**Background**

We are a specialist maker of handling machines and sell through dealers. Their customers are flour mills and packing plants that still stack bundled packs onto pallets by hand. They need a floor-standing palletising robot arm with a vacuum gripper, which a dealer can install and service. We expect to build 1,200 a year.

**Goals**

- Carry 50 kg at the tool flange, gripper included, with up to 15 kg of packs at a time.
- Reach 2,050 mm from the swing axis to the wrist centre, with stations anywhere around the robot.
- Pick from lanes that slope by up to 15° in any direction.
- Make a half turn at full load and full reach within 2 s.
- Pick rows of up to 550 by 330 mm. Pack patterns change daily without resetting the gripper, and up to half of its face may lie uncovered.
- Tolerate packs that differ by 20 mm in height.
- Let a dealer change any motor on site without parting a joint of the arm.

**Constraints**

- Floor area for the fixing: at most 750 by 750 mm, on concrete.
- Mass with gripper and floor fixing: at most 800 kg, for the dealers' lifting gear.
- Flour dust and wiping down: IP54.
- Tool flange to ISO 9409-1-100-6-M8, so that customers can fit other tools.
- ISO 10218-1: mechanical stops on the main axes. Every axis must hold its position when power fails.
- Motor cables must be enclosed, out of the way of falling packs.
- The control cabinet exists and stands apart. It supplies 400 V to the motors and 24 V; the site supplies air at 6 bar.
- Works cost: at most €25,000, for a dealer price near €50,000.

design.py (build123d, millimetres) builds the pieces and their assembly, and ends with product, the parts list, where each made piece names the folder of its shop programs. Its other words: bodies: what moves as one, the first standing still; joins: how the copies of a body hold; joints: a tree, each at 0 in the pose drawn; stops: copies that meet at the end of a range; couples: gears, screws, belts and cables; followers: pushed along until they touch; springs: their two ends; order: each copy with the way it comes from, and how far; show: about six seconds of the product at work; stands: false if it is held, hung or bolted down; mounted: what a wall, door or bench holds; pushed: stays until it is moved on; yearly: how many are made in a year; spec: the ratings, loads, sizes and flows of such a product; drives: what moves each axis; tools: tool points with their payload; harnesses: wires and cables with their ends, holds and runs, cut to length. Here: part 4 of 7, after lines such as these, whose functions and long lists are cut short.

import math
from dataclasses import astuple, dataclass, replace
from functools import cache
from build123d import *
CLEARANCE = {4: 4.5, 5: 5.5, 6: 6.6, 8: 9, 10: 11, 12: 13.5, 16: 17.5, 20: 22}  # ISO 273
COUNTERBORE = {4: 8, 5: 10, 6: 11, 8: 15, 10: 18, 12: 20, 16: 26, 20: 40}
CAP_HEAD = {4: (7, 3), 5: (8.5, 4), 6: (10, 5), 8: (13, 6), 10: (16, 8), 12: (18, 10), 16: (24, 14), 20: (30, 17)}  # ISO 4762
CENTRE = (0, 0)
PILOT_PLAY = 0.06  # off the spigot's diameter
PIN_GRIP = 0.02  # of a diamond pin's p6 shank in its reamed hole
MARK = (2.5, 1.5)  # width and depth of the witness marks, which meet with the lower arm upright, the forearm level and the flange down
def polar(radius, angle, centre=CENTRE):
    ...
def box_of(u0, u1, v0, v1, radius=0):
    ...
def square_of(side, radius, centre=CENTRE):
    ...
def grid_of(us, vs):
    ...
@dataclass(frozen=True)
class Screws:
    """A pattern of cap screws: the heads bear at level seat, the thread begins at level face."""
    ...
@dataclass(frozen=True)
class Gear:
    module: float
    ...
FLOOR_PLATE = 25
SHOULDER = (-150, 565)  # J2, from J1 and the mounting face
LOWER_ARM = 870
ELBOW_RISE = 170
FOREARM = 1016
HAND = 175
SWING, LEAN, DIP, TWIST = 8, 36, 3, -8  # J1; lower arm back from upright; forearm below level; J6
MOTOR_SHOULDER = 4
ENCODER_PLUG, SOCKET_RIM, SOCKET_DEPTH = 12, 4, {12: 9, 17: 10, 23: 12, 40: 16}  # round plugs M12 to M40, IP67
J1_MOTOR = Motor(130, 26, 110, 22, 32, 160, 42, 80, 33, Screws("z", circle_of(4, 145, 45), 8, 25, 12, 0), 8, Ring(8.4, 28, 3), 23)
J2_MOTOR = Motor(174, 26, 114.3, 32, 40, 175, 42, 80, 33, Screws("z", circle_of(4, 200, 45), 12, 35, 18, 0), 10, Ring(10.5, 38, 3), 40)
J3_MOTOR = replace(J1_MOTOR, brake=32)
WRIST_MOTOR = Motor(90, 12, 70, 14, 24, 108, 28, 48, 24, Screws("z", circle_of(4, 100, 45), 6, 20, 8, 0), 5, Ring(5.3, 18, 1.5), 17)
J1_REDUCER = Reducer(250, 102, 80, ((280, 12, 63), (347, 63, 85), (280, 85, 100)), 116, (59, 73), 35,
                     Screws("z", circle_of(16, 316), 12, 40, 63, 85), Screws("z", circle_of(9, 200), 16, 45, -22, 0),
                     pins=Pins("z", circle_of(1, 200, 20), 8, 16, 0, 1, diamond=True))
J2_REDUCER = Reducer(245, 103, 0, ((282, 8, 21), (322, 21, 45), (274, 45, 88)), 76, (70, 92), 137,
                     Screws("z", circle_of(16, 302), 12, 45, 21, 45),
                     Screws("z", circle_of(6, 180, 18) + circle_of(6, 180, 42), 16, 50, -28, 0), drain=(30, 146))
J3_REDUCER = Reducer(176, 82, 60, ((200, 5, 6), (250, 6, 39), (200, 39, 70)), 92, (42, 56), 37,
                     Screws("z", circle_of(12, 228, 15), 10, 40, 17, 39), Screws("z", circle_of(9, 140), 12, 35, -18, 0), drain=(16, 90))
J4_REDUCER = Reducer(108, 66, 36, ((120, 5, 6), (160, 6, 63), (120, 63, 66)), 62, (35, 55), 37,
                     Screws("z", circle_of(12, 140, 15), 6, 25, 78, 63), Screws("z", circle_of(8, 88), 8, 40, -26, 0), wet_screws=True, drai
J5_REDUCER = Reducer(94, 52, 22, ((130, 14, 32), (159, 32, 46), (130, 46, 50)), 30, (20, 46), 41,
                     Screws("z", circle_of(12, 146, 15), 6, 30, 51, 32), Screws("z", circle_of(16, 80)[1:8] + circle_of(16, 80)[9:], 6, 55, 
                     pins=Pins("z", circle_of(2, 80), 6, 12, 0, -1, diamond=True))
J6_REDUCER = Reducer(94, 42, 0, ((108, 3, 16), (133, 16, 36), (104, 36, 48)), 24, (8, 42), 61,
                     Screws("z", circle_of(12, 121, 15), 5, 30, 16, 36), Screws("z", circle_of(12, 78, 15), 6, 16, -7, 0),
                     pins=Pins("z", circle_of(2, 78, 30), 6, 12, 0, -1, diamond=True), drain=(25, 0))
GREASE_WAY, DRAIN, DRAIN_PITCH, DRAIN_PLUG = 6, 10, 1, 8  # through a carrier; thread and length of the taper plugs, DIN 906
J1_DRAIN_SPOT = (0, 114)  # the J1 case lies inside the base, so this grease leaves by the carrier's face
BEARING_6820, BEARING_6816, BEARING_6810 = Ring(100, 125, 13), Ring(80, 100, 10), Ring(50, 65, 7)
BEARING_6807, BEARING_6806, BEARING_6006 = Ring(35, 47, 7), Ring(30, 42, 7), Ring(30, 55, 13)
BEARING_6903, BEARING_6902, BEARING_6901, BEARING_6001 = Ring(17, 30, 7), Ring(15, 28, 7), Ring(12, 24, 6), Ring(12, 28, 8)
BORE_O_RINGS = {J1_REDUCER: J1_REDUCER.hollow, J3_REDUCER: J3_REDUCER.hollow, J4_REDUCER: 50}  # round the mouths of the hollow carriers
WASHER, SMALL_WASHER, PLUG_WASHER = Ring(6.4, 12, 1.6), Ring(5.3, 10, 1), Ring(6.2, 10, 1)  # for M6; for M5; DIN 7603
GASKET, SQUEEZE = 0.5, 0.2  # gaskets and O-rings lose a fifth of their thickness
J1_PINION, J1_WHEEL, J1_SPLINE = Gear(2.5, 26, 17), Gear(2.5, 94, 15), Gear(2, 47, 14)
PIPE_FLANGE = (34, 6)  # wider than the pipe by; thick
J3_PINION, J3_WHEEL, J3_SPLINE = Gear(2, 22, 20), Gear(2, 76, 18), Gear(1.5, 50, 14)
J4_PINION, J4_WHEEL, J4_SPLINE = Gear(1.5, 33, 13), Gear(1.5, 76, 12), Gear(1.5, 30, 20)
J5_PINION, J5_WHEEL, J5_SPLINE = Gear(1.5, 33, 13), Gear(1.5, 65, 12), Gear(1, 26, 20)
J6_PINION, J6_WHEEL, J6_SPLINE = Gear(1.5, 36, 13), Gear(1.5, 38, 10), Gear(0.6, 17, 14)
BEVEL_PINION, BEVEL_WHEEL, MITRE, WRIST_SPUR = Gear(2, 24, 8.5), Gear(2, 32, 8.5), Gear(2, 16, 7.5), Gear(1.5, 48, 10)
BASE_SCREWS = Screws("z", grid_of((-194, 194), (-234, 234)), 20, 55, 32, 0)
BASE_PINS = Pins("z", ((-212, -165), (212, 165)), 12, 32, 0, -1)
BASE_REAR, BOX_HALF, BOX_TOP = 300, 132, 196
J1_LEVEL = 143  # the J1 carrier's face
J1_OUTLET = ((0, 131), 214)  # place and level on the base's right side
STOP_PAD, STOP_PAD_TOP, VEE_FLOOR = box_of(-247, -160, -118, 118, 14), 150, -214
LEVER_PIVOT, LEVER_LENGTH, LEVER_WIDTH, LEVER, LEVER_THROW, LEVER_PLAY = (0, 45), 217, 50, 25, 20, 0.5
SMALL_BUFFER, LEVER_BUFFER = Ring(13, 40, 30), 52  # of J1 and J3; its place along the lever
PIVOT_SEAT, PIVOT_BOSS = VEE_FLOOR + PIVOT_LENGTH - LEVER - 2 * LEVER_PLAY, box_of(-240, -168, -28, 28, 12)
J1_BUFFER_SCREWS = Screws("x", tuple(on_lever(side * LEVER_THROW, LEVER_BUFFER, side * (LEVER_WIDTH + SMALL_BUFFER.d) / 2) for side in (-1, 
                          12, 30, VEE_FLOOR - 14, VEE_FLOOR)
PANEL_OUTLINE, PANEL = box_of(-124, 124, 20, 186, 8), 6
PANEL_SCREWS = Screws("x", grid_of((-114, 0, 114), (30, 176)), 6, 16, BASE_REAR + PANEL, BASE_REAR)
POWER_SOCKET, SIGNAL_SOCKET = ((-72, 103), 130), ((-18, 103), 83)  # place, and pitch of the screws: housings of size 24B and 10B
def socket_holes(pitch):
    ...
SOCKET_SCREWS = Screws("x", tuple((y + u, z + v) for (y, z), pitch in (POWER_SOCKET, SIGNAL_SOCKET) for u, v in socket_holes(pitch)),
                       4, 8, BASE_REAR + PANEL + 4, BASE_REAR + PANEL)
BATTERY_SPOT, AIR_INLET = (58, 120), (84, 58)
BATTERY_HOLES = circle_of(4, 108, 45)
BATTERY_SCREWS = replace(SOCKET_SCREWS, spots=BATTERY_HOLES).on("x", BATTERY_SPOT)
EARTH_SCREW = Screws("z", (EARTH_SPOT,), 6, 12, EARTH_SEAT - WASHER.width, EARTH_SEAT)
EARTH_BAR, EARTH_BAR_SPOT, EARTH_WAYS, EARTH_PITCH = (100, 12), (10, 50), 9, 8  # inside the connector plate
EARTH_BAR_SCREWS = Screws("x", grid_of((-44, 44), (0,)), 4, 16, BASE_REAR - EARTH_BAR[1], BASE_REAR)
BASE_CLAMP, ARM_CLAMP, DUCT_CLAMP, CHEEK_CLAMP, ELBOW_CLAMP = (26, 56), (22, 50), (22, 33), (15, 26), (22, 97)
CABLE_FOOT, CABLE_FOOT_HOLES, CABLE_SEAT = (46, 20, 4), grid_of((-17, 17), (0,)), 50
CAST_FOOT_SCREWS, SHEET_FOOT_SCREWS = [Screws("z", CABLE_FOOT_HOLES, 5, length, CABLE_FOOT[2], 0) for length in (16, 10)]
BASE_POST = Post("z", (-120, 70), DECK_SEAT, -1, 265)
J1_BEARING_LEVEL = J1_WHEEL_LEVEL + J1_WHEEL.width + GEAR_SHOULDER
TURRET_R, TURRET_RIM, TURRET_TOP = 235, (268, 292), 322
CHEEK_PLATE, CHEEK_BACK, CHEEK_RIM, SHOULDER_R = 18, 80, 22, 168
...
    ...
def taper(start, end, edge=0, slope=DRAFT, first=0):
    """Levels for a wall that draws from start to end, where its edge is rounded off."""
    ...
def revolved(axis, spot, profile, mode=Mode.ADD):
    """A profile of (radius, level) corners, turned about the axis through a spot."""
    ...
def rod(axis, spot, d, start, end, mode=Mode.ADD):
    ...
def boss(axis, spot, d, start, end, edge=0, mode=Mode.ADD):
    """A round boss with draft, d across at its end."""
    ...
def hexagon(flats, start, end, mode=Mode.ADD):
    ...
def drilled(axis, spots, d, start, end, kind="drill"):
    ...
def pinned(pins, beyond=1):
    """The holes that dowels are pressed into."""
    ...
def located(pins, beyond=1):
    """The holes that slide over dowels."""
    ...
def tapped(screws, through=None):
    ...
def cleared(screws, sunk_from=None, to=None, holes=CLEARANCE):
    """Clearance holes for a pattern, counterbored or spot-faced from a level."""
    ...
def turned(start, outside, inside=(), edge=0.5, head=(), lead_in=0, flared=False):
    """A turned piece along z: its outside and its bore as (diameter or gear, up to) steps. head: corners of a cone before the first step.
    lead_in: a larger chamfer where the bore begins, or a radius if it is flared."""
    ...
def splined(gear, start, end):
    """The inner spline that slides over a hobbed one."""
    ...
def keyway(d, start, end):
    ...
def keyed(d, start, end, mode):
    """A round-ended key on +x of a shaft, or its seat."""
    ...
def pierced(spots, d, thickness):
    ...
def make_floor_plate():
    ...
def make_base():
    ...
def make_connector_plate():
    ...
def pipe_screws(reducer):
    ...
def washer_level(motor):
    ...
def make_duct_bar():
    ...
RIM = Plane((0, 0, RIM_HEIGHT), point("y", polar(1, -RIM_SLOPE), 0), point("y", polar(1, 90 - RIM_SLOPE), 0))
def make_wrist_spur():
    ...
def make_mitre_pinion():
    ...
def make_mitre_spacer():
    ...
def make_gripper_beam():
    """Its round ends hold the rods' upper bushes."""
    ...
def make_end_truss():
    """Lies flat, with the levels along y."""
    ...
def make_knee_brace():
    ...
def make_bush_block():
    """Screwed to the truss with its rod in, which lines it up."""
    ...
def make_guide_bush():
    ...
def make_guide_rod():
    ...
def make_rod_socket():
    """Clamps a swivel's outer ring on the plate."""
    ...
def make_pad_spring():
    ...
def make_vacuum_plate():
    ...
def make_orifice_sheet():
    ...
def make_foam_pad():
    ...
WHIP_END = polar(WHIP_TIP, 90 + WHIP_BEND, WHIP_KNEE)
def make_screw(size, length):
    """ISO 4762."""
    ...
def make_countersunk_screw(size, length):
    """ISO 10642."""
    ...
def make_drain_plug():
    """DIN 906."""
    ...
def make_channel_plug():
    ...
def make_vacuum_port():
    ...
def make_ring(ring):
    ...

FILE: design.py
@cache
def make_race(bearing, outer):
    """A ring of a deep-groove bearing."""
    section = bearing.d - bearing.bore
    bore, d = (bearing.bore + 0.34 * section, bearing.d) if outer else (bearing.bore, bearing.bore + 0.32 * section)
    with BuildPart() as race:
        turned(0, [(d, bearing.width)], [(bore, bearing.width)], 0.3)
        play = 0.02 * outer
        balls = box_of(bearing.bore / 2 + 0.1 * section, bearing.bore / 2 + 0.35 * section + play, 0.25 * bearing.width - play, 0.75 * bearing.width + play)
        revolved("z", CENTRE, balls, Mode.SUBTRACT if outer else Mode.ADD)
    return race.part


@cache
def make_swivel_ring(outer):
    """A ring of a spherical plain bearing, about z = 0."""
    ring = SWIVEL if outer else SWIVEL_BALL
    with BuildPart() as race:
        revolved("z", CENTRE, box_of(ring.bore / 2, SWIVEL.d / 2, -ring.width / 2, ring.width / 2))
        Sphere(SWIVEL_BALL.d / 2 + 0.01 * outer, mode=Mode.SUBTRACT if outer else Mode.INTERSECT)
    return race.part


def make_wave_washer(wave):
    """Its troughs lie on z = 0; its crests press 0.2 into the bearing."""
    rise, count = (wave.gap + 0.2 - wave.sheet) / 2, 8 * wave.waves
    with BuildPart() as washer:
        sections = [sketch(Plane.XZ.rotated((0, 0, 360 * k / count)), box_of(wave.bore / 2, wave.d / 2, z, z + wave.sheet))
                    for k in range(9) for z in [rise * (1 - math.cos(math.pi * k / 4))]]
        crest = loft(sections, ruled=True, mode=Mode.PRIVATE)
        with PolarLocations(0, wave.waves):
            add(crest)
    return washer.part


def make_seal(seal):
    """A radial shaft seal, open toward +z."""
    r, depth, width = seal.bore / 2, (seal.d - seal.bore) / 2, seal.width
    section = [(0.93, 0), (1, 0.1), (1, 1), (0.75, 1), (0.72, 0.28), (0.35, 0.28), (0.35, 0.95), (0.23, 0.95), (0, 0.72), (0.22, 0)]
    with BuildPart() as ring:
        revolved("z", CENTRE, [(r + a * depth, b * width) for a, b in section])
    return ring.part


def o_ring_size(pilot):
    return round(pilot + 3), 2 if pilot < 150 else 2.5


@cache
def make_o_ring(pilot):
    """Lies on z = 0, round a pilot."""
    bore, cord = o_ring_size(pilot)
    with BuildPart() as ring:
        with Locations((0, 0, cord / 2)):
            Torus((bore + cord) / 2, cord / 2)
    return ring.part


def o_ring_groove(pilot, face, way, spot=CENTRE):
    bore, cord = o_ring_size(pilot)
    revolved("z", spot, box_of(bore / 2 - 0.15 * cord, bore / 2 + 1.15 * cord, face, face + way * (1 - SQUEEZE) * cord), Mode.SUBTRACT)


@cache
def make_gland_ring(d, cord):
    """As it sits on the floor of its groove, about z = 0."""
    with BuildPart() as ring:
        Torus((d + cord) / 2, cord / 2)
    return ring.part


def make_whip_gland():
    """A compression fitting: stud, hexagon and cap nut."""
    with BuildPart() as gland:
        revolved("z", CENTRE, [(0, -RAIL[1]), (4, -RAIL[1]), (4, 0), (5, 0), (5, WHIP_GRIP, 1.5), (0, WHIP_GRIP)])
        hexagon(13, 0, 6)
        hexagon(12, 9, WHIP_GRIP - 2)
        rod("z", CENTRE, WHIP_D - 0.02, 0, WHIP_GRIP, Mode.SUBTRACT)
    return gland.part


def make_key(d, span):
    with BuildPart() as key:
        keyed(d, *span, Mode.ADD)
    return key.part


def make_circlip(clip):
    """DIN 471, as it sits in its groove."""
    r, lug = clip.bore / 2, (clip.d - clip.bore) / 2
    with BuildPart() as ring:
        with BuildSketch():
            with Locations((0, 0.12 * lug)):
                Circle(r + 0.5 * lug)
            Rectangle(2.8 * lug, clip.d, align=(Align.CENTER, Align.MAX))
            Circle(r + lug, mode=Mode.INTERSECT)
            Circle(r, mode=Mode.SUBTRACT)
            Rectangle(0.9 * lug, clip.d, align=(Align.CENTER, Align.MAX), mode=Mode.SUBTRACT)
            with Locations((0, -math.sqrt((r + lug / 2) ** 2 - (0.92 * lug) ** 2))), GridLocations(1.84 * lug, 0, 2, 1):
                Circle(0.22 * lug, mode=Mode.SUBTRACT)
        extrude(amount=clip.width)
    return ring.part


def make_bore_circlip(clip):
    """DIN 472, as it sits in its groove."""
    r, lug = clip.d / 2, (clip.d - clip.bore) / 2
    with BuildPart() as ring:
        with BuildSketch():
            Circle(r)
            with Locations((0, -0.12 * lug)):
                Circle(r - 0.5 * lug, mode=Mode.SUBTRACT)
            Rectangle(2.8 * lug, clip.d, align=(Align.CENTER, Align.MAX))
            Circle(r, mode=Mode.INTERSECT)
            Circle(r - lug, mode=Mode.SUBTRACT)
            Rectangle(1.3 * lug, clip.d, align=(Align.CENTER, Align.MAX), mode=Mode.SUBTRACT)
            with Locations((0, -math.sqrt((r - lug / 2) ** 2 - lug ** 2))), GridLocations(2 * lug, 0, 2, 1):
                Circle(0.21 * lug, mode=Mode.SUBTRACT)
        extrude(amount=clip.width)
    return ring.part


def make_end_cap():
    """A rubber-covered cup, with its closed face on z = 0."""
    with BuildPart() as cap:
        turned(-END_CAP.width, [(END_CAP.d, 0)])
        rod("z", CENTRE, END_CAP.bore, -END_CAP.width, -1.5, Mode.SUBTRACT)
    return cap.part


@cache
def make_dowel(d, length):
    with BuildPart() as pin:
        turned(0, [(d, length)], edge=d / 10)
    return pin.part


@cache
def make_diamond_pin(d, length):
    """A round shank below z = 0; above it, only two lands toward y are left."""
    with BuildPart() as pin:
        turned(-length / 2, [(d + PIN_GRIP, 0), (d, length / 2)], edge=d / 10)
        for side in (1, -1):
            prism("z", [(side * d / 3, 0), (side * d / 8, d / 2), (side * d, d / 2), (side * d, -d / 2), (side * d / 8, -d / 2)], 0, length, Mode.SUBTRACT)
    return pin.part


def make_lock_nut():
    """KMK 6, M30 x 1.5, which has a locking insert of its own."""
    with BuildPart() as nut:
        turned(0, [(38, 1.5), (LOCK_NUT.d, LOCK_NUT.width)], [(LOCK_NUT.bore, LOCK_NUT.width)], 0.3)
        with Locations((0, 0, LOCK_NUT.width / 2)), PolarLocations(LOCK_NUT.d / 2, 4):
            Box(4, 5, LOCK_NUT.width, mode=Mode.SUBTRACT)
    return nut.part


def make_grease_nipple():
    """DIN 71412 A, M6."""
    with BuildPart() as nipple:
        revolved("z", CENTRE, [(0, -5), (3, -5), (3, 3), (2, 6), (3.2, 8, 1), (2, 10), (0, 10)])
        hexagon(7, 0, 3)
    return nipple.part


def make_lid_plug():
    """A closed grommet, for a sheet that lies on z = 0."""
    with BuildPart() as plug:
        turned(-2, [(LID_PLUG + 2, 0), (LID_PLUG, LID), (LID_PLUG + 6, LID + 2)])
    return plug.part


@cache
def make_cable_clamp(bore, height):
    """A hinged, rubber-lined band round the harness, which runs along x, on a pillar with a two-hole foot."""
    length, width, foot = CABLE_FOOT
    with BuildPart() as clamp:
        with BuildSketch():
            SlotOverall(length, width)
        extrude(amount=foot)
        pierced(CABLE_FOOT_HOLES, CLEARANCE[5], foot)
        rod("z", CENTRE, 14, foot, height - bore / 2 - 1)
        revolved("x", (0, height), box_of(bore / 2, bore / 2 + 5, -10, 10, 2))
    return clamp.part


def motor_outline(motor):
    half, flat = motor.flange / 2, motor.flange / 5
    return [(half, -flat), (half, flat), (flat, half), (-flat, half), (-half, flat), (-half, -flat), (-flat, -half), (flat, -half)]


def motor_sockets(motor):
    """The mouths of the power and encoder sockets: on the back of a wrist motor, on the side of the others. J3 has both on its stator."""
    back = motor.stator + motor.brake
    if motor == WRIST_MOTOR:
        return place("z", (35.5, 0), back + SOCKET_RIM), place("z", (12, 0), back + motor.encoder + SOCKET_RIM)
    side = motor.flange / 2 + SOCKET_RIM
    if motor == J3_MOTOR:
        return place("x", (0, 60), side), place("x", (0, motor.stator - 14), side)
    return place("x", (0, back - motor.brake / 2), side), place("x", (0, back + motor.encoder / 2), motor.encoder_d / 2 + SOCKET_RIM)


def round_socket(mouth, size):
    """The threaded shell that a sealed round plug screws onto, and its contact insert."""
    with Locations(mouth):
        Cylinder(size / 2, SOCKET_RIM + 2, align=(Align.CENTER, Align.CENTER, Align.MAX))
        Cylinder(size / 2 - 1.5, 2 * SOCKET_DEPTH[size], mode=Mode.SUBTRACT)
        Cylinder(size / 2 - 3, SOCKET_DEPTH[size] + 1, align=(Align.CENTER, Align.CENTER, Align.MAX))


@cache
def make_motor_stator(motor):
    with BuildPart() as stator:
        prism("z", square_of(motor.flange, motor.corner), 0, motor.screws.seat)
        prism("z", motor_outline(motor), motor.screws.seat, motor.stator)
        turned(-3, [(motor.pilot - PILOT_PLAY, 1)])
        o_ring_groove(motor.pilot, 0, 1)
        rod("z", CENTRE, motor.shaft_d + 6.1, -3, motor.stator, Mode.SUBTRACT)
        rod("z", CENTRE, motor.flange / 2 + 1, 25, motor.stator - 12, Mode.SUBTRACT)
        cleared(motor.screws)
        if motor == J3_MOTOR:
            for mouth, size in zip(motor_sockets(motor), (motor.plug, ENCODER_PLUG)):
                round_socket(mouth, size)
    return stator.part


@cache
def make_motor_rotor(motor):
    with BuildPart() as rotor:
        back = motor.stator + motor.brake
        turned(-motor.shaft_length, [(motor.shaft_d - 0.02, -MOTOR_SHOULDER), (motor.shaft_d + 6, 25.1), (motor.flange / 2, motor.stator - 12.1),
                                     (motor.shaft_d + 6, motor.stator + 4), (motor.flange / 2, motor.stator + 9), (12, back + 8)])
        keyed(motor.shaft_d, 1 - motor.shaft_length, -MOTOR_SHOULDER - 2, Mode.ADD)
        tapped(end_screw(motor))
    return rotor.part


@cache
def make_motor_brake(motor):
    with BuildPart() as brake:
        back = motor.stator + motor.brake
        prism("z", motor_outline(motor), motor.stator, back)
        rod("z", CENTRE, motor.flange / 2 + 2, motor.stator, motor.stator + 9.2, Mode.SUBTRACT)
        rod("z", CENTRE, 13, motor.stator, back, Mode.SUBTRACT)
        if motor != J3_MOTOR:
            round_socket(motor_sockets(motor)[0], motor.plug)
    return brake.part


@cache
def make_motor_encoder(motor):
    with BuildPart() as encoder:
        back, mouth = motor.stator + motor.brake, motor_sockets(motor)[1]
        boss("z", CENTRE, motor.encoder_d, back, back + motor.encoder, 5)
        if motor != J3_MOTOR:
            round_socket(mouth, ENCODER_PLUG)
        rod("z", CENTRE, 13, back, back + 9, Mode.SUBTRACT)
    return encoder.part


def end_screw(motor):
    return Screws("z", (CENTRE,), motor.end_screw, {5: 16, 8: 20, 10: 25}[motor.end_screw],
                  washer_level(motor) - motor.washer.width, -motor.shaft_length)


def carrier_profile(reducer, play=0):
    r, (_, low, high) = reducer.hub / 2 - PILOT_PLAY / 2 + play, reducer.case[1]
    return [(0, 0), (r - 0.5, 0), (r, 0.5), (r, low + 2 - play), (r + 3, low + 2 - play), (r + 3, high - 2 + play), (r, high - 2 + play),
            (r, reducer.length + play), (0, reducer.length + play)]


def drain_mouth(reducer):
    level, angle = reducer.drain
    return Rot(0, 0, angle) * place("x", (0, level), reducer.case[1][0] / 2)


def scribed(inner_d, outer_d, start, end):
    """A reducer's witness mark, on -x."""
    prism("y", box_of(-outer_d / 2, -inner_d / 2, start, end), -MARK[0] / 2, MARK[0] / 2, Mode.SUBTRACT)


def make_reducer_case(reducer):
    with BuildPart() as case:
        (low_d, start, _), (flange_d, low, high), (pilot, _, end) = reducer.case
        nose = [(SLEEVE_D, -CROSS_DROP - MITRE_BEARINGS[0] - J6_LEVEL)] * (reducer == J6_REDUCER)
        turned(start, [(low_d - PILOT_PLAY, low), (flange_d, high), (pilot - PILOT_PLAY, end), *nose], edge=0.8)
        revolved("z", CENTRE, carrier_profile(reducer, 0.05), Mode.SUBTRACT)
        o_ring_groove(reducer.sealed, high, -1)
        if reducer == J4_REDUCER:
            tapped(reducer.case_screws)
        else:
            drilled("z", reducer.case_screws.spots, CLEARANCE[reducer.case_screws.size], low, high)
        if reducer == J3_REDUCER:
            drilled("z", reducer.case_screws.spots, CAP_HEAD[10][0] + 1, low, reducer.case_screws.seat)
        if reducer.drain:
            with Locations(drain_mouth(reducer)):
                Cylinder(DRAIN / 2, 2 * (DRAIN_PLUG + 3), mode=Mode.SUBTRACT)
                Cylinder(GREASE_WAY / 2, flange_d - reducer.hub, mode=Mode.SUBTRACT)
            for d, first, last in reducer.case[:2]:
                scribed(d - 2 * MARK[1], d, first, last)
        if reducer == J5_REDUCER:
            scribed(reducer.hub - 1, low_d - 6, start, start + MARK[1])
        for _, top in nose:
            rod("z", CENTRE, BEARING_6001.d - 3, reducer.length, top, Mode.SUBTRACT)
            rod("z", CENTRE, BEARING_6001.bonded_seat, top - BEARING_6001.width, top, Mode.SUBTRACT)
    return case.part


def make_reducer_carrier(reducer, bearing=None):
    with BuildPart() as carrier:
        low, high = reducer.input_span
        revolved("z", CENTRE, carrier_profile(reducer))
        rod("z", CENTRE, reducer.input_d + 0.1, low - 0.05, high + 0.05, Mode.SUBTRACT)
        rod("z", CENTRE, reducer.input_d - 8, low - 12 * (reducer == J2_REDUCER) - 1, reducer.length, Mode.SUBTRACT)
        if reducer == J5_REDUCER:
            turned(-3, [(BEVEL_BORE - PILOT_PLAY, 1)])
            rod("z", CENTRE, bearing.bonded_seat, -3, bearing.width + BEVEL_SHIM.width - 3, Mode.SUBTRACT)
            cleared(reducer.hub_screws, reducer.length)
            scribed(reducer.hub - 2 * MARK[1], reducer.hub, 0, reducer.case[0][1] - 1)
        else:
            tapped(reducer.hub_screws)
        if reducer.pins:
            (pinned if reducer.pins.way > 0 else located)(reducer.pins)
        if reducer.drain:
            level, r = reducer.drain[0], reducer.hub / 2
            rod("z", (0, r - GREASE_WAY), GREASE_WAY, level, reducer.length, Mode.SUBTRACT)
            revolved("z", CENTRE, box_of(r - 5, r + 4, level - GREASE_WAY / 2, level + GREASE_WAY / 2), Mode.SUBTRACT)
        if reducer == J1_REDUCER:
            rod("z", J1_DRAIN_SPOT, GREASE_WAY, 0, reducer.length, Mode.SUBTRACT)
            o_ring_groove(GREASE_WAY, 0, 1, J1_DRAIN_SPOT)
        if reducer.hollow:
            rod("z", CENTRE, reducer.hollow, 0, low, Mode.SUBTRACT)
        if reducer in BORE_O_RINGS:
            o_ring_groove(BORE_O_RINGS[reducer], 0, 1)
        if reducer in (J1_REDUCER, J3_REDUCER):
            rod("z", CENTRE, bearing.sliding_seat, reducer.length - bearing.width, reducer.length, Mode.SUBTRACT)
            rod("z", CENTRE, bearing.d - 7, reducer.length - bearing.width - 1, reducer.length, Mode.SUBTRACT)
            tapped(pipe_screws(reducer))
    return carrier.part


def make_reducer_input(reducer, drive):
    """The reducer's first stage, which takes a toothed or a keyed shaft."""
    with BuildPart() as stage:
        rod("z", CENTRE, reducer.input_d, *reducer.input_span)
        if isinstance(drive, Gear):
            splined(drive, *reducer.input_span)
        else:
            rod("z", CENTRE, drive, *reducer.input_span, Mode.SUBTRACT)
            keyway(drive, *reducer.input_span)
    return stage.part


def make_bulkhead_socket(pitch, rows):
    """A rectangular housing with its insert."""
    with BuildPart() as socket:
        half = pitch / 2
        prism("z", box_of(-21.5, 21.5, -half - 5, half + 5, 4), 0, 4)
        prism("z", box_of(-21.5, 21.5, 5 - half, half - 5, 5), 4, 29)
        prism("z", box_of(-17, 17, 9.5 - half, half - 9.5, 3), -12, 0)
        prism("z", box_of(-17.5, 17.5, 9 - half, half - 9, 3), 14, 29, Mode.SUBTRACT)
        with Locations((0, 0, 14)), GridLocations(7, (pitch - 28) / rows, 4, rows):
            Box(1.6, 1.6, 9, align=(Align.CENTER, Align.CENTER, Align.MIN))
        drilled("z", socket_holes(pitch), CLEARANCE[4], 0, 4)
    return socket.part


def make_earth_bar():
    """A brass terminal bar: each way takes one wire from +z, and has a clamping screw."""
    length, side = EARTH_BAR
    with BuildPart() as bar:
        prism("z", box_of(-length / 2, length / 2, -side / 2, side / 2), 0, side)
        for k in range(EARTH_WAYS):
            x = EARTH_PITCH * (k - EARTH_WAYS // 2)
            rod("z", (x, 0), 5.5, 1, side, Mode.SUBTRACT)
            rod("y", (x, side / 2), 6, side / 2, side / 2 + 3)
        pierced(EARTH_BAR_SCREWS.spots, CLEARANCE[4], side)
    return bar.part


def make_battery_box():
    """Holds four D cells."""
    with BuildPart() as box:
        prism("z", square_of(86, 5), 0, 4)
        prism("z", square_of(74, 18), -62, 10)
        drilled("z", BATTERY_HOLES, CLEARANCE[4], 0, 4)
    return box.part


def make_union(wall):
    """A push-in union for 8 mm hose, with an M16 body through a wall."""
    with BuildPart() as union:
        turned(-wall - 12, [(14, -wall - 8), (16, 1), (14, 14)], [(4, 14)])
        hexagon(19, 0, 6)
    return union.part


def make_tool_socket():
    """An M12 feed-through with an M16 body."""
    with BuildPart() as socket:
        turned(-ELBOW_WALL - 4, [(16, 1), (12, 14)])
        hexagon(19, 0, 5)
    return socket.part


def make_buffer(size, screws):
    with BuildPart() as buffer:
        turned(0, [(size.d, size.width)], [(size.bore, abs(screws.face - screws.seat)), (COUNTERBORE[screws.size], size.width)], 1)
    return buffer.part


def studded(ring, foot):
    """The foot and stud under a holder's ring, and the knob of its latch."""
    half = ring.width / 2
    prism("z", box_of(-half + 3, half - 3, -12, 12, 4), 3 - ring.d / 2, -foot)
    boss("z", CENTRE, 16, ring.d / 2 - 3, ring.d / 2 + 6, 3)
    rod("z", CENTRE, 8, -foot - CLAMP_STUD, -foot)


def make_conduit_clamp():
    """A ring round the conduit, which runs along x."""
    with BuildPart() as clamp:
        revolved("x", CENTRE, box_of(CLAMP.bore / 2, CLAMP.d / 2, -CLAMP.width / 2, CLAMP.width / 2, 3))
        studded(CLAMP, CLAMP_FOOT)
    return clamp.part


def make_slide_ring():
    """The conduit slides through it along x; both mouths are flared."""
    with BuildPart() as ring:
        with BuildSketch():
            with BuildLine():
                half, r, rim = SLIDE_RING.width / 2, SLIDE_RING.bore / 2, SLIDE_RING.d / 2
                ThreePointArc((-half, r + 6), (0, r), (half, r + 6))
                Polyline((half, r + 6), (half, rim), (-half, rim), (-half, r + 6))
            make_face()
        revolve(axis=Axis.X)
        studded(SLIDE_RING, SLIDE_FOOT)
    return ring.part


def make_end_holder():
    """Grips the conduit's end, upright beyond the stay's tip."""
    with BuildPart() as holder:
        end = (STAY_REACH, 0)
        revolved("z", end, box_of(CLAMP.bore / 2, CLAMP.d / 2, STAY_TOP, STAY_TOP + CLAMP.width, 3))
        prism("z", box_of(STAY_REACH - 52, STAY_REACH - 4, -22, 22, 6), STAY_TOP, HOLDER_SCREWS.seat)
        rod("z", end, CLAMP.bore + 2, STAY_TOP, STAY_TOP + 2, Mode.SUBTRACT)
        rod("z", end, CLAMP.bore, STAY_TOP, STAY_TOP + CLAMP.width, Mode.SUBTRACT)
        cleared(HOLDER_SCREWS)
    return holder.part


def make_whip_ring():
    """A rubber barrel round the conduit, which runs along x; its ear takes the whip's tip."""
    with BuildPart() as ring:
        with BuildSketch():
            with BuildLine():
                half, r, rim = WHIP_RING.width / 2, WHIP_RING.bore / 2, WHIP_RING.d / 2
                ThreePointArc((-half, r + 7), (0, rim), (half, r + 7))
                Line((half, r + 7), (half, r + 4))
                ThreePointArc((half, r + 4), (0, r), (-half, r + 4))
                Line((-half, r + 4), (-half, r + 7))
            make_face()
        revolve(axis=Axis.X)
        revolved("x", (0, WHIP_DROP), [(0, -WHIP_EAR / 2), (6, -WHIP_EAR / 2, 4), (6, WHIP_EAR / 2, 4), (0, WHIP_EAR / 2)])
        rod("x", (0, WHIP_DROP), WHIP_D - 0.1, 4 - WHIP_EAR / 2, WHIP_RING.width, Mode.SUBTRACT)
    return ring.part


def make_feed_rotor():
    """Bolts to the tool flange and carries the deck; air and bus leave it by a block at its foot."""
    with BuildPart() as rotor:
        neck = (STATOR_TOP - STATOR.width - 0.3, STATOR_TOP + 0.3)
        turned(-MOUNT, [(MOUNT_D, neck[0]), (STATOR.bore - 0.1, neck[1]), (MOUNT_D, 0), (FLANGE_RECESS - PILOT_PLAY, 5)], [(76, -12), (50, 5)], 1)
        prism("z", OUTLET_BLOCK, OUTLET_SPOT[1] - 12, OUTLET_SPOT[1] + 12)
        cleared(MOUNT_SCREWS, -MOUNT)
        tapped(DECK_SCREWS)
        located(DECK_PINS)
        located(FLANGE_PIN)
    return rotor.part


def make_feed_stator():
    """Its lug takes the inlets and the seals' drag."""
    with BuildPart() as stator:
        turned(STATOR_TOP - STATOR.width, [(STATOR.d, STATOR_TOP)], [(STATOR.bore, STATOR_TOP)], 1)
        prism("z", STATOR_LUG, LUG_FOOT, STAY_FOOT)
        rod("z", CENTRE, MOUNT_D + 2, STATOR_TOP, STAY_FOOT, Mode.SUBTRACT)
        cleared(STATOR_SCREWS)
    return stator.part


def footed(width, length, height, edge, foot=4, offset=0):
    """A unit's housing on a flat foot, with a screw hole at each end."""
    drafted("z", box_of(-width / 2, width / 2, -length / 2, length / 2, 2 * edge), *taper(0, height, edge))
    prism("z", box_of(offset - 10, offset + 10, -length / 2 - 14, length / 2 + 14, 4), 0, foot)
    pierced(grid_of((offset,), (-length / 2 - 7, length / 2 + 7)), CLEARANCE[5], foot)


def make_junction_box():
    with BuildPart() as box:
        footed(*JUNCTION_BOX[1], 3)
    return box.part


def make_tool_module():
    with BuildPart() as module:
        width, length, height = TOOL_MODULE[1]
        footed(width, length, height, 3)
        with Locations((0, 0, height)), GridLocations(36, 26, 2, 4):
            Cylinder(7, 12)
    return module.part


def make_valve_block():
    """The terminal's sub-base, with its two sensors' housings and its exhaust silencers."""
    with BuildPart() as block:
        width, length, height = VALVE_BLOCK[1]
        footed(width, length, height, 2)
        for y in SENSORS:
            drafted("z", square_of(SENSOR[0], 4, (14, y)), *taper(height - 2, height + SENSOR[2], 2))
            boss("z", (-22, y), 16, height - 2, height + 20, 2)
        for x in (-18, 16):
            boss("z", (x, sum(SENSORS) / 2), 18, height - 2, height + 30, 4)
    return block.part


def make_valve():
    """One slice of the terminal: spool housing, a solenoid at each end, and the manual overrides."""
    with BuildPart() as valve:
        prism("y", box_of(-36, 36, 0, 22, 2), -9.5, 9.5)
        for side in (1, -1):
            prism("y", box_of(side * 16, side * 38, 4, 32, 3), -10, 10)
            boss("z", (side * 27, 0), 11, 30, 36, 2)
            rod("z", (side * 8, 0), 6, 21, 26)
    return valve.part


def make_display():
    with BuildPart() as window:
        prism("z", square_of(SENSOR[0] - 10, 2), 0, 1.5)
    return window.part


def make_regulator():
    """Its knob stands on top, its gauge on the side."""
    with BuildPart() as regulator:
        width, length, height = REGULATOR[1]
        footed(width, length, height, 4)
        boss("z", CENTRE, 38, height - 2, height + 7, 2)
        prism("z", [polar(16 - 1.5 * (k % 2), 15 * k) for k in range(24)], height + 6, height + 18)
        revolved("x", (0, height / 2 + 2), [(0, 4 - width / 2), (7, 4 - width / 2), (7, -5 - width / 2), (20, -5 - width / 2, 2), (20, -24 - width / 2, 2),
                                            (0, -24 - width / 2)])
    return regulator.part


def ejector_section(grow=0):
    width, _, height = EJECTOR
    return [(side * (width / 2 + grow), level, radius) for side, level, radius in
            ((-1, 2 * UNIT_FOOT, 3), (1, 2 * UNIT_FOOT, 3), (1, height + grow, 18), (-1, height + grow, 18))]


def make_ejector():
    """The extruded body, with its ribbed flanks and its vacuum port."""
    with BuildPart() as ejector:
        width, length, height = EJECTOR
        prism("y", ejector_section(), -length / 2, length / 2)
        for side in (1, -1):
            prism("y", EJECTOR_SPIGOT, side * length / 2, side * (length / 2 - EJECTOR_CAP / 2), Mode.SUBTRACT)
        with Locations(place("y", (0, height / 2 - 2))), GridLocations(width, 12, 2, 4):
            Cylinder(3, length, mode=Mode.SUBTRACT)
        rod("z", (0, EJECTOR_PORT), PORT_THREAD[0], height - PORT_THREAD[1] - 4, height, Mode.SUBTRACT)
    return ejector.part


def make_ejector_cradle():
    """Foot, end caps, silencer and gauge."""
    with BuildPart() as cradle:
        (width, length, height), end = EJECTOR, EJECTOR[1] / 2 + EJECTOR_CAP
        prism("z", box_of(-26, 14, -end - 14, end + 14, 6), 0, UNIT_FOOT)
        prism("z", box_of(-14, 14, -end, end), UNIT_FOOT, 2 * UNIT_FOOT)
        pierced(EJECTOR_FEET, CLEARANCE[EJECTOR_SCREWS.size], UNIT_FOOT)
        for side in (1, -1):
            prism("y", ejector_section(1), side * length / 2, side * end)
            prism("y", EJECTOR_SPIGOT, side * length / 2, side * (length / 2 - EJECTOR_CAP / 2))
        for spot in grid_of((-18, 18), (20, height - 16)):
            rod("y", spot, 8, -end - 3, -end)
        boss("y", (0, height / 2 + 2), 28, -end, -end - 2, 1)
        revolved("y", (0, height / 2), [(0, end), (10, end), (10, end + 16), (19, end + 16, 2), (19, end + 74, 6), (0, end + 74)])
        rod("y", (width / 2 - GAUGE.width, GAUGE_SPOT[1] - 12), 10, end, GAUGE_SPOT[0] - 10)
        face = width / 2 - 6
        revolved("x", GAUGE_SPOT, [(0, face - GAUGE.width), (GAUGE.d / 2, face - GAUGE.width, 3), (GAUGE.d / 2, face, 1.5), (GAUGE.bore / 2 - 1.5, face),
                                   (GAUGE.bore / 2 - 1.5, face - 1.5), (GAUGE.bore / 2, face - 1.5), (GAUGE.bore / 2, face - 3), (0, face - 3)])
    return cradle.part


def make_gauge_dial():
    with BuildPart() as dial:
        face = EJECTOR[0] / 2 - 9
        rod("x", GAUGE_SPOT, GAUGE.bore, face, face + 1.5)
    return dial.part


FILTER_MOUTH = Pos(FILTER_OUTLET, 0, FILTER_HEIGHT) * Rot(-30, 0, 0) * Pos(0, 0, FILTER_BOWL[0] / 2 + 4)

def make_filter_bowl():
    """Lies along x, with a ribbed cap at its free end."""
    with BuildPart() as bowl:
        d, start, end = FILTER_BOWL
        revolved("x", (0, FILTER_HEIGHT), [(0, start), (d / 2 - 2, start, 8), (d / 2 - 2, end - 26), (d / 2, end - 26, 1), (d / 2, end, 5), (0, end)])
        with Locations(place("x", (0, FILTER_HEIGHT), end - 15)), PolarLocations(d / 2 + 0.5, 12):
            Cylinder(2.5, 24, mode=Mode.SUBTRACT)
        with Locations(FILTER_MOUTH):
            Cylinder(FITTING_D / 2, d / 2, align=(Align.CENTER, Align.CENTER, Align.MAX))
    return bowl.part


def make_filter_head():
    with BuildPart() as head:
        footed(*FILTER_HEAD, 2, UNIT_FOOT)
        rod("x", (0, FILTER_HEIGHT), FILTER_BOWL[0] - 4, -FILTER_HEAD[0], FILTER_HEAD[0], Mode.SUBTRACT)
    return head.part


# ================================================================ where everything stands
FLOOR = Rot(0, 0, -SWING)
BASE = Pos(0, 0, FLOOR_PLATE) * FLOOR
TURRET = Pos(0, 0, FLOOR_PLATE)
ARM = TURRET * Pos(point("y", SHOULDER, 0)) * Rot(0, LEAN, 0)
ELBOW = ARM * Pos(0, 0, LOWER_ARM) * Rot(0, -LEAN - DIP, 0)
FORE = ELBOW * Pos(0, 0, ELBOW_RISE)
WRIST = FORE * Pos(-FOREARM, 0, 0)
YOKE = WRIST * Rot(0, DIP, 0)
TOOL = YOKE * Pos(0, 0, -HAND) * Rot(0, 0, TWIST)

# Reducers: the carrier on one link, the case on the other
J1_HUB, J1_CASE = BASE * Pos(0, 0, J1_LEVEL), TURRET * Pos(0, 0, J1_LEVEL)
J2_HUB, J2_CASE = ARM * place("y", CENTRE, J2_LEVEL), TURRET * place("y", SHOULDER, J2_LEVEL)
J3_HUB, J3_CASE = ARM * place("y", (0, LOWER_ARM), J3_LEVEL), ELBOW * place("y", CENTRE, J3_LEVEL)
J4_HUB = J4_CASE = FORE * place("x", CENTRE, J4_LEVEL)
J5_HUB, J5_CASE = WRIST * place("y", CENTRE, J5_LEVEL), YOKE * place("y", CENTRE, J5_LEVEL)
J6_HUB, J6_CASE = TOOL * Pos(0, 0, HAND + J6_LEVEL), YOKE * Pos(0, 0, J6_LEVEL)


def meshed(spot, gear, mate_spot, mate):
    """Turns a gear on its axis until its teeth lie in its mate's gaps."""
    def bearing_to(own, other):
        target = (own.inverse() * other * Pos(0, 0, 50)).position
        return math.degrees(math.atan2(target.Y, target.X))

    phase = 0.5 - bearing_to(mate_spot, spot) * mate.teeth / 360
    return spot * Rot(0, 0, bearing_to(spot, mate_spot) - 360 * phase / gear.teeth)


ON_ROLL = FORE * place("x")  # the three shafts
ON_QUILL = WRIST * place("x")
ON_BEVEL = meshed(WRIST * place("y"), BEVEL_WHEEL, ON_QUILL, BEVEL_PINION)
ON_TRUNNION, ON_CARTRIDGE = YOKE * place("y", way=-1), YOKE * place("y", (0, -CROSS_DROP), way=-1)
ON_CROSS = meshed(ON_TRUNNION, MITRE, ON_QUILL, MITRE)
ON_LOWER = meshed(ON_CARTRIDGE, WRIST_SPUR, ON_CROSS, WRIST_SPUR)
ON_LAST = meshed(YOKE * place("z", CENTRE, -CROSS_DROP, -1), MITRE, ON_LOWER, MITRE)
ON_MITRES = (ON_QUILL, ON_CROSS, ON_LOWER, ON_LAST)

AXES = ("J1", "J2", "J3", "J4", "J5", "J6")
MOTORS = dict(zip(AXES, (J1_MOTOR, J2_MOTOR, J3_MOTOR, WRIST_MOTOR, WRIST_MOTOR, WRIST_MOTOR)))
REDUCERS = dict(zip(AXES, (J1_REDUCER, J2_REDUCER, J3_REDUCER, J4_REDUCER, J5_REDUCER, J6_REDUCER)))
CASES = dict(zip(AXES, (J1_CASE, J2_CASE, J3_CASE, J4_CASE, J5_CASE, J6_CASE)))
HUBS = dict(zip(AXES, (J1_HUB, J2_HUB, J3_HUB, J4_HUB, J5_HUB, J6_HUB)))
STATORS = {"J1": TURRET * place("z", J1_MOTOR_SPOT, J1_MOTOR_LEVEL, turn=90), "J2": TURRET * place("y", SHOULDER, CHEEK_BACK, turn=-90),
           "J3": ELBOW * place("y", J3_MOTOR_SPOT, J3_MOTOR_LEVEL, turn=90), "J4": ELBOW * place("x", J4_MOTOR_SPOT, MOTOR_WALL, turn=180),
           "J5": ELBOW * place("x", J5_MOTOR_SPOT, MOTOR_WALL), "J6": ELBOW * place("x", J6_MOTOR_SPOT, MOTOR_WALL, turn=90)}
ROTORS = {"J1": meshed(STATORS["J1"], J1_PINION, J1_CASE, J1_WHEEL), "J2": STATORS["J2"], "J3": meshed(STATORS["J3"], J3_PINION, J3_CASE, J3_WHEEL),
          "J4": meshed(STATORS["J4"], J4_PINION, ON_ROLL, J4_WHEEL), "J5": meshed(STATORS["J5"], J5_PINION, ON_ROLL, J5_WHEEL),
          "J6": meshed(STATORS["J6"], J6_PINION, ON_ROLL, J6_WHEEL)}

DUCT = TURRET * place("y", SHOULDER, TROUGH_END - DUCT_PLATE - DUCT_DEPTH, turn=-DUCT_SLOPE)
BARS = [TURRET * place("y", on_duct(s, 0), TROUGH_END - DUCT_PLATE, -1, 90 - DUCT_SLOPE) for s in DUCT_BARS]
BONNET = ELBOW * RIM.location
PANEL_FACE = BASE_REAR + PANEL
ON_PIVOT = BASE * place("x", LEVER_PIVOT, PIVOT_SEAT, -1)
ON_LEVER = BASE * place("x", LEVER_PIVOT, VEE_FLOOR - LEVER_PLAY - LEVER, turn=LEVER_THROW)
# hold: the clamp's copy, its size, and its seat, with x along the harness
CABLE_CLAMPS = {hold: (copy, size, link * place(*astuple(post))) for hold, copy, size, link, post in (
    ("base", "Base cable clamp-1", BASE_CLAMP, BASE, BASE_POST), ("trough", "Cable clamp-1", ARM_CLAMP, TURRET, TROUGH_POST),
    ("cheek", "Cheek cable clamp-1", CHEEK_CLAMP, TURRET, CHEEK_POST), ("duct", "Duct cable clamp-1", DUCT_CLAMP, TURRET, DUCT_POST),
    ("arm", "Cable clamp-2", ARM_CLAMP, ARM, ARM_POST), ("elbow", "Elbow cable clamp-1", ELBOW_CLAMP, ELBOW, ELBOW_POST),
    ("bay", "Cable clamp-3", ARM_CLAMP, ELBOW, BAY_POST))}
FEET = {hold: seat for hold, (*_, seat) in CABLE_CLAMPS.items()}
SIDES = [TOOL * Rot(0, 0, turn) for turn in (180, 0)]  # the gripper's two halves are alike
BRACES = [side * place("x", (end * (TRUSS_Y - BRACE_RUN / 2), BRACE_KNEE[1] + BRACE_RISE / 2), FRAME_SIDE, turn=-end * math.degrees(math.atan2(BRACE_RISE, BRACE_RUN)))
          for side in SIDES for end in (-1, 1)]
MODULES = [*[side * Pos(MODULE_X, 0, PAD_TOP - PAD_PLATE) for side in SIDES], TOOL * Pos(SIDE_MODULE_X, 0, PAD_TOP - PAD_PLATE)]
UNDER_PLATE, UNDER_SHEET = Pos(0, 0, -ORIFICE_SHEET), Pos(0, 0, -ORIFICE_SHEET - FOAM)
PORTS = [TOOL * Pos(x, -ROD_Y, PAD_TOP) for x in PORT_XS]
EJECTORS = [TOOL * place("z", spot, CARRIER_TOP) for spot in EJECTOR_SPOTS]
ON_FILTER, ON_VALVES = TOOL * place("z", FILTER_SPOT, CARRIER_TOP), TOOL * place("z", VALVE_BLOCK[0], -MOUNT)
ELBOWS = [PORTS[0] * Pos(0, 0, PORT_HEIGHT), EJECTORS[0] * place("z", (0, EJECTOR_PORT), EJECTOR[2], turn=180)]
BRANCHES = [PORTS[1] * place("z", CENTRE, PORT_HEIGHT, turn=90), EJECTORS[1] * place("z", (0, EJECTOR_PORT), EJECTOR[2], turn=-90)]
DISPLAYS = [ON_VALVES * Pos(14, y, VALVE_BLOCK[1][2] + SENSOR[2]) for y in SENSORS]
STAY = YOKE * place("z", CENTRE, -HAND, turn=STAY_TURN)
ON_RAIL = FORE * Pos(0, 0, RAIL_TOP)
CLAMPS = [ELBOW * place("y", STORE_SPOT, BRACKET_FACE + CLAMP_FOOT, turn=-90 - STORE_LEAN), ON_RAIL * place("z", (CLAMP_X, 0), CLAMP_FOOT, turn=180)]
ON_SLIDE = ELBOW * place("z", (SLIDE_X, BRACKET_FACE - BRACKET / 2), BRACKET_TOP + SLIDE_FOOT, turn=180 + SLIDE_TURN)
ON_WHIP = ON_RAIL * place("z", WHIP_SPOT, turn=WHIP_TURN)
ON_RING = ON_WHIP * Pos(WHIP_END[0], 0, WHIP_END[1]) * Rot(0, 90 - WHIP_BEND, 0) * Pos(WHIP_EAR / 2 - 5, 0, -WHIP_DROP)

# name: bearing, its designation, places, body of the inner ring, body of the outer ring
BEARINGS = {
    "J1 gear bearing": (BEARING_6820, 6820, [J1_CASE * Pos(0, 0, z) for z in (J1_BEARING_LEVEL - J1_LEVEL, J1_REDUCER.length - BEARING_6820.width)],
                        "J1 gear", ("turret", "base")),
    "J3 gear bearing": (BEARING_6816, 6816, [J3_CASE * Pos(0, 0, z) for z in (J3_BEARING_LEVEL - J3_LEVEL, J3_REDUCER.length - BEARING_6816.width)],
                        "J3 gear", ("elbow", "lower arm")),
    "J4 gear bearing": (BEARING_6810, 6810, [ON_ROLL * Pos(0, 0, CASE_FLOOR - BEARING_6810.width)], "J4 gear", ("elbow",)),
    "Tube bearing": (BEARING_6806, "6806-2RS", [ON_ROLL * Pos(0, 0, x) for x in TUBE_BEARINGS], "J5 tube", ("forearm", "J4 gear")),
    "Shaft bearing": (BEARING_6902, 6902, [ON_ROLL * Pos(0, 0, SHAFT_BEARING)], "J6 shaft", ("elbow",)),
    "Steady bearing": (BEARING_6903, "6903-2RS", [ON_ROLL * Pos(0, 0, STEADY_LEVEL)], "J6 shaft", ("J5 tube",)),
    "Quill bearing": (BEARING_6006, "6006-2RS", [ON_QUILL * Pos(0, 0, x) for x in QUILL_BEARINGS], "J5 tube", ("forearm", "forearm")),
    "Bevel bearing": (BEARING_6902, 6902, [ON_BEVEL * Pos(0, 0, J5_LEVEL - 3)], "J5 bevel", ("forearm",)),
    "Trunnion bearing": (BEARING_6807, 6807, [ON_TRUNNION * Pos(0, 0, -NOSE_FLOOR)], "yoke", ("forearm",)),
    "Inner mitre bearing": (BEARING_6001, "6001-2RS", [ON_QUILL * Pos(0, 0, MITRE_BEARINGS[0])], "J6 shaft", ("J5 tube",)),
    "Tail bearing": (BEARING_6901, "6901-2RS", [ON_QUILL * Pos(0, 0, TAIL_BEARING)], "J6 shaft", ("J5 tube",)),
    "Cross mitre bearing": (BEARING_6001, 6001, [ON_CROSS * Pos(0, 0, z) for z in MITRE_BEARINGS], "J6 cross", ("yoke", "yoke")),
    "Lower mitre bearing": (BEARING_6001, 6001, [ON_LOWER * Pos(0, 0, z) for z in MITRE_BEARINGS], "J6 lower", ("yoke", "yoke")),
    "Last mitre bearing": (BEARING_6001, 6001, [ON_LAST * Pos(0, 0, MITRE_BEARINGS[0])], "J6 input", ("yoke",)),
}

# name: pattern, the frames that it stands in, body
CAP_SCREWS = {
    "Base screw": (BASE_SCREWS, [BASE], "base"), "Panel screw": (PANEL_SCREWS, [BASE], "base"), "Socket screw": (SOCKET_SCREWS, [BASE], "base"),
    "Battery screw": (BATTERY_SCREWS, [BASE], "base"), "Earth screw": (EARTH_SCREW, [BASE], "base"), "J1 buffer screw": (J1_BUFFER_SCREWS, [BASE], "base"),
    "Earth bar screw": (EARTH_BAR_SCREWS.on("x", EARTH_BAR_SPOT), [BASE], "base"), "Base clamp screw": (CAST_FOOT_SCREWS, [FEET["base"]], "base"),
    "Turret clamp screw": (CAST_FOOT_SCREWS, [FEET["trough"]], "turret"), "Cheek clamp screw": (CAST_FOOT_SCREWS, [FEET["cheek"]], "turret"),
    "Duct clamp screw": (SHEET_FOOT_SCREWS, [FEET["duct"]], "turret"), "Arm clamp screw": (SHEET_FOOT_SCREWS, [FEET["arm"]], "lower arm"),
    "Elbow clamp screw": (CAST_FOOT_SCREWS, [FEET["elbow"], FEET["bay"]], "elbow"),
    "J1 pipe screw": (pipe_screws(J1_REDUCER), [J1_HUB], "base"), "J3 pipe screw": (pipe_screws(J3_REDUCER), [J3_HUB], "lower arm"),
    **{f"{j} hub screw": (REDUCERS[j].hub_screws, [HUBS[j]], body) for j, body in zip(AXES, ("base", "lower arm", "lower arm", "forearm", "forearm", "gripper"))},
    **{f"{j} case screw": (REDUCERS[j].case_screws, [CASES[j]], body) for j, body in zip(AXES, ("turret", "turret", "elbow", "elbow", "yoke"))},
    "J6 case screw": (J6_CASE_SCREWS, [J6_CASE], "yoke"), "Stay screw": (STAY_SCREWS, [STAY], "yoke"), "Stator screw": (STATOR_SCREWS, [STAY], "yoke"),
    "Holder screw": (HOLDER_SCREWS, [STAY], "yoke"), "Rail screw": (RAIL_SCREWS, [FORE], "forearm"),
    **{f"{j} motor screw": (MOTORS[j].screws, [STATORS[j]], body) for j, body in zip(AXES, ("turret", "turret", "elbow"))},
    **{f"{j} pinion screw": (end_screw(MOTORS[j]), [ROTORS[j]], f"{j} rotor") for j in AXES},
    "Wrist motor screw": (WRIST_MOTOR_SCREWS, [ELBOW], "elbow"), "Buffer screw": (BUFFER_SCREWS, [TURRET], "turret"),
    "Hood screw": (HOOD_SCREWS, [TURRET], "turret"), "Trough screw": (TROUGH_SCREWS, [TURRET], "turret"),
    "Duct screw": (DUCT_SCREWS, [TURRET], "turret"), "Bar screw": (BAR_SCREWS, [TURRET], "turret"), "Guide screw": (GUIDE_SCREWS, [TURRET], "turret"),
    "Duct upper screw": (DUCT_COVER_SCREWS, BARS, "turret"), "Duct lower screw": (DUCT_COVER_SCREWS, [bar * Rot(0, 0, 180) for bar in BARS], "turret"),
    "Arm cap screw": (ARM_CAP_SCREWS, [ARM], "lower arm"), "Head lid screw": (HEAD_LID_SCREWS, [ARM], "lower arm"),
    "Bracket screw": (TIE_BAR_SCREWS, [ARM], "lower arm"), "Arm earth screw": (ARM_EARTH_SCREW, [ARM], "lower arm"),
    "J3 buffer screw": (J3_BUFFER_SCREWS, [ARM], "lower arm"), "Hatch screw": (HATCH_SCREWS, [ELBOW], "elbow"),
    "Gear case screw": (CASE_SCREWS, [ELBOW], "elbow"), "Bonnet screw": (BONNET_SCREWS, [BONNET], "elbow"), "Store screw": (STORE_SCREWS, [ELBOW], "elbow"),
    "Forearm screw": (FOREARM_SCREWS, [FORE], "forearm"), "Wrist screw": (WRIST_SCREWS, [FORE], "forearm"),
    "Sleeve screw": (SLEEVE_SCREWS, [ON_TRUNNION, ON_CARTRIDGE], "yoke"),
    "Wrist lid screw": (WRIST_LID_SCREWS, [YOKE], "yoke"), "Mount screw": (MOUNT_SCREWS, [TOOL], "gripper"),
    "Deck screw": (DECK_SCREWS, [TOOL], "gripper"), "Beam screw": (BEAM_SCREWS, [TOOL], "gripper"), "Unit screw": (UNIT_SCREWS, [TOOL], "gripper"),
    "Rod screw": (ROD_SCREWS, [TOOL], "pad"),
    "Swivel screw": (SWIVEL_SCREWS, [TOOL], "pad"), "Rod socket screw": (ROD_SOCKET_SCREWS, [TOOL * Pos(*spot) for spot in ROD_SPOTS], "pad"),
    "Truss screw": (TRUSS_SCREWS, [side * Pos(BEAM_X, 0, 0) for side in SIDES], "gripper"), "Brace screw": (BRACE_SCREWS, SIDES, "gripper"),
    "Block screw": (BLOCK_SCREWS, SIDES, "gripper"), "Carrier screw": (CARRIER_SCREWS, [TOOL], "pad"),
    "Ejector screw": (EJECTOR_SCREWS, [TOOL], "pad"), "Filter screw": (FILTER_SCREWS, [TOOL], "pad"),
}

# name: pattern, the frame that it stands in, body, the copy that it is pressed into
DOWELS = {
    "Base dowel": (BASE_PINS.one(0), BASE, "base", "Floor plate-1"), "Base diamond pin": (BASE_PINS.one(1), BASE, "base", "Floor plate-1"),
    "J1 dowel": (J1_REDUCER.pins, J1_HUB, "base", "J1 reducer carrier-1"),
    "Dowel": (CASE_PINS.one(0), ELBOW, "elbow", "Elbow housing-1"), "Case diamond pin": (CASE_PINS.one(1), ELBOW, "elbow", "Elbow housing-1"),
    "Forearm dowel": (FOREARM_PINS, FORE, "forearm", "Forearm adapter-1"), "Wrist dowel": (WRIST_PINS, FORE, "forearm", "Forearm-1"),
    "J5 dowel": (J5_REDUCER.pins, J5_HUB, "forearm", "Wrist body-1"), "J6 dowel": (J6_REDUCER.pins, J6_HUB, "gripper", "Tool flange-1"),
    "Flange dowel": (FLANGE_PIN, TOOL, "gripper", "Tool flange-1"),
    "Deck dowel": (DECK_PINS.one(0), TOOL, "gripper", "Gripper deck-1"), "Deck diamond pin": (DECK_PINS.one(1), TOOL, "gripper", "Gripper deck-1"),
}

# Grease goes in at the gears of each axis, and comes out beyond its reducer. That of J5 goes on through the wrist, and out by the lid.
INLETS = dict(zip(AXES, (TURRET * place("z", J1_GREASE, TURRET_TOP - 3), TURRET * place("y", J2_GREASE, CHEEK_BACK),
                         ELBOW * place("x", J3_GREASE, ELBOW_FRONT, -1), ELBOW * place("y", CASE_GREASE, GREASE_SEAT, -1),
                         YOKE * place("y", CENTRE, WRIST_CAP_FACE), YOKE * place("y", J6_GREASE, YOKE_RING[1]))))
DRAINS = {"J1": BASE * place("y", *J1_OUTLET), **{axis: CASES[axis] * drain_mouth(reducer) for axis, reducer in REDUCERS.items() if reducer.drain}}
LID_OUTLET = YOKE * place("y", WRIST_GREASE, WRIST_LID_SCREWS.seat, -1)


def seats(name):
    pattern, frames, _ = CAP_SCREWS[name]
    return [frame * place(pattern.axis, spot, pattern.seat, -pattern.way) for frame in frames for spot in pattern.spots]


def screws(name):
    pattern = CAP_SCREWS[name][0]
    return [seat * (make_countersunk_screw if pattern.countersunk else make_screw)(pattern.size, pattern.length) for seat in seats(name)]


def dowels(name):
    pins, frame, *_ = DOWELS[name]
    if pins.diamond:
        turns = [math.degrees(math.atan2(v - pins.centre[1], u - pins.centre[0])) for u, v in pins.spots]
        return [frame * place(pins.axis, spot, pins.face, -pins.way, turn) * make_diamond_pin(pins.d, pins.length) for spot, turn in zip(pins.spots, turns)]
    return [frame * place(pins.axis, spot, pins.face - pins.length / 2) * make_dowel(pins.d, pins.length) for spot in pins.spots]


def cable_clamp(hold):
    _, size, seat = CABLE_CLAMPS[hold]
    return seat * make_cable_clamp(*size)


def in_both_ends(hub, length, bush):
    return [hub * place("z", CENTRE, level, side) * bush for level, side in ((-PIPE_FLANGE[1], 1), (length, -1))]


def washers(*names):
    ring = WASHER if CAP_SCREWS[names[0]][0].size == 6 else SMALL_WASHER
    return [seat * Pos(0, 0, -ring.width) * make_ring(ring) for name in names for seat in seats(name)]


def races(name, outer):
    bearing, _, spots, *_ = BEARINGS[name]
    return [spot * make_race(bearing, outer) for spot in spots]


def case_o_ring(axis):
    return CASES[axis] * place("z", CENTRE, REDUCERS[axis].seat, -1) * make_o_ring(REDUCERS[axis].sealed)


def gland_ring(frame, gland):
    return frame * Pos(0, 0, gland.level) * make_gland_ring(gland.groove.bore, gland.cord)


def pinion_washer(axis):
    return ROTORS[axis] * place("z", CENTRE, washer_level(MOTORS[axis]), -1) * make_ring(MOTORS[axis].washer)


if __name__ == "__main__":
    nipple, drain_plug = make_grease_nipple(), make_drain_plug()
    j2_buffer, small_buffer = make_buffer(J2_BUFFER, BUFFER_SCREWS), make_buffer(SMALL_BUFFER, J3_BUFFER_SCREWS)
    duct_bar, clamp = make_duct_bar(), make_conduit_clamp()
    ejector, cradle, dial, valve, display = make_ejector(), make_ejector_cradle(), make_gauge_dial(), make_valve(), make_display()

    truss, brace, block, plate, sheet, foam = make_end_truss(), make_knee_brace(), make_bush_block(), make_vacuum_plate(), make_orifice_sheet(), make_foam_pad()
    port, channel_plug = make_vacuum_port(), make_channel_plug()
    mitre, mitre_key, mitre_spacer, spur = make_mitre_pinion(), make_key(BEARING_6001.bore, MITRE_KEY), make_mitre_spacer(), make_wrist_spur()
    beam, bush, guide_rod, rod_socket, spring = make_gripper_beam(), make_guide_bush(), make_guide_rod(), make_rod_socket(), make_pad_spring()
    assembly = Compound(children=[
        FLOOR * make_floor_plate(),  # Floor plate-1
        BASE * make_base(),  # Base-1
        BASE * place("x", CENTRE, BASE_REAR) * make_connector_plate(),  # Connector plate-1
        BASE * place("x", POWER_SOCKET[0], PANEL_FACE) * make_bulkhead_socket(POWER_SOCKET[1], 10),  # Power socket-1
        BASE * place("x", SIGNAL_SOCKET[0], PANEL_FACE) * make_bulkhead_socket(SIGNAL_SOCKET[1], 10),  # Signal socket-1
        BASE * place("x", BATTERY_SPOT, PANEL_FACE) * make_battery_box(),  # Battery box-1
        BASE * place("x", AIR_INLET, PANEL_FACE) * make_union(PANEL),  # Air inlet-1
        BASE * place("x", EARTH_BAR_SPOT, BASE_REAR, -1, 180) * make_earth_bar(),  # Earth bar-1
        *washers("Earth screw", "Arm earth screw"),  # Earth lock washer
        cable_clamp("base"),  # Base cable clamp-1
        cable_clamp("cheek"),  # Cheek cable clamp-1
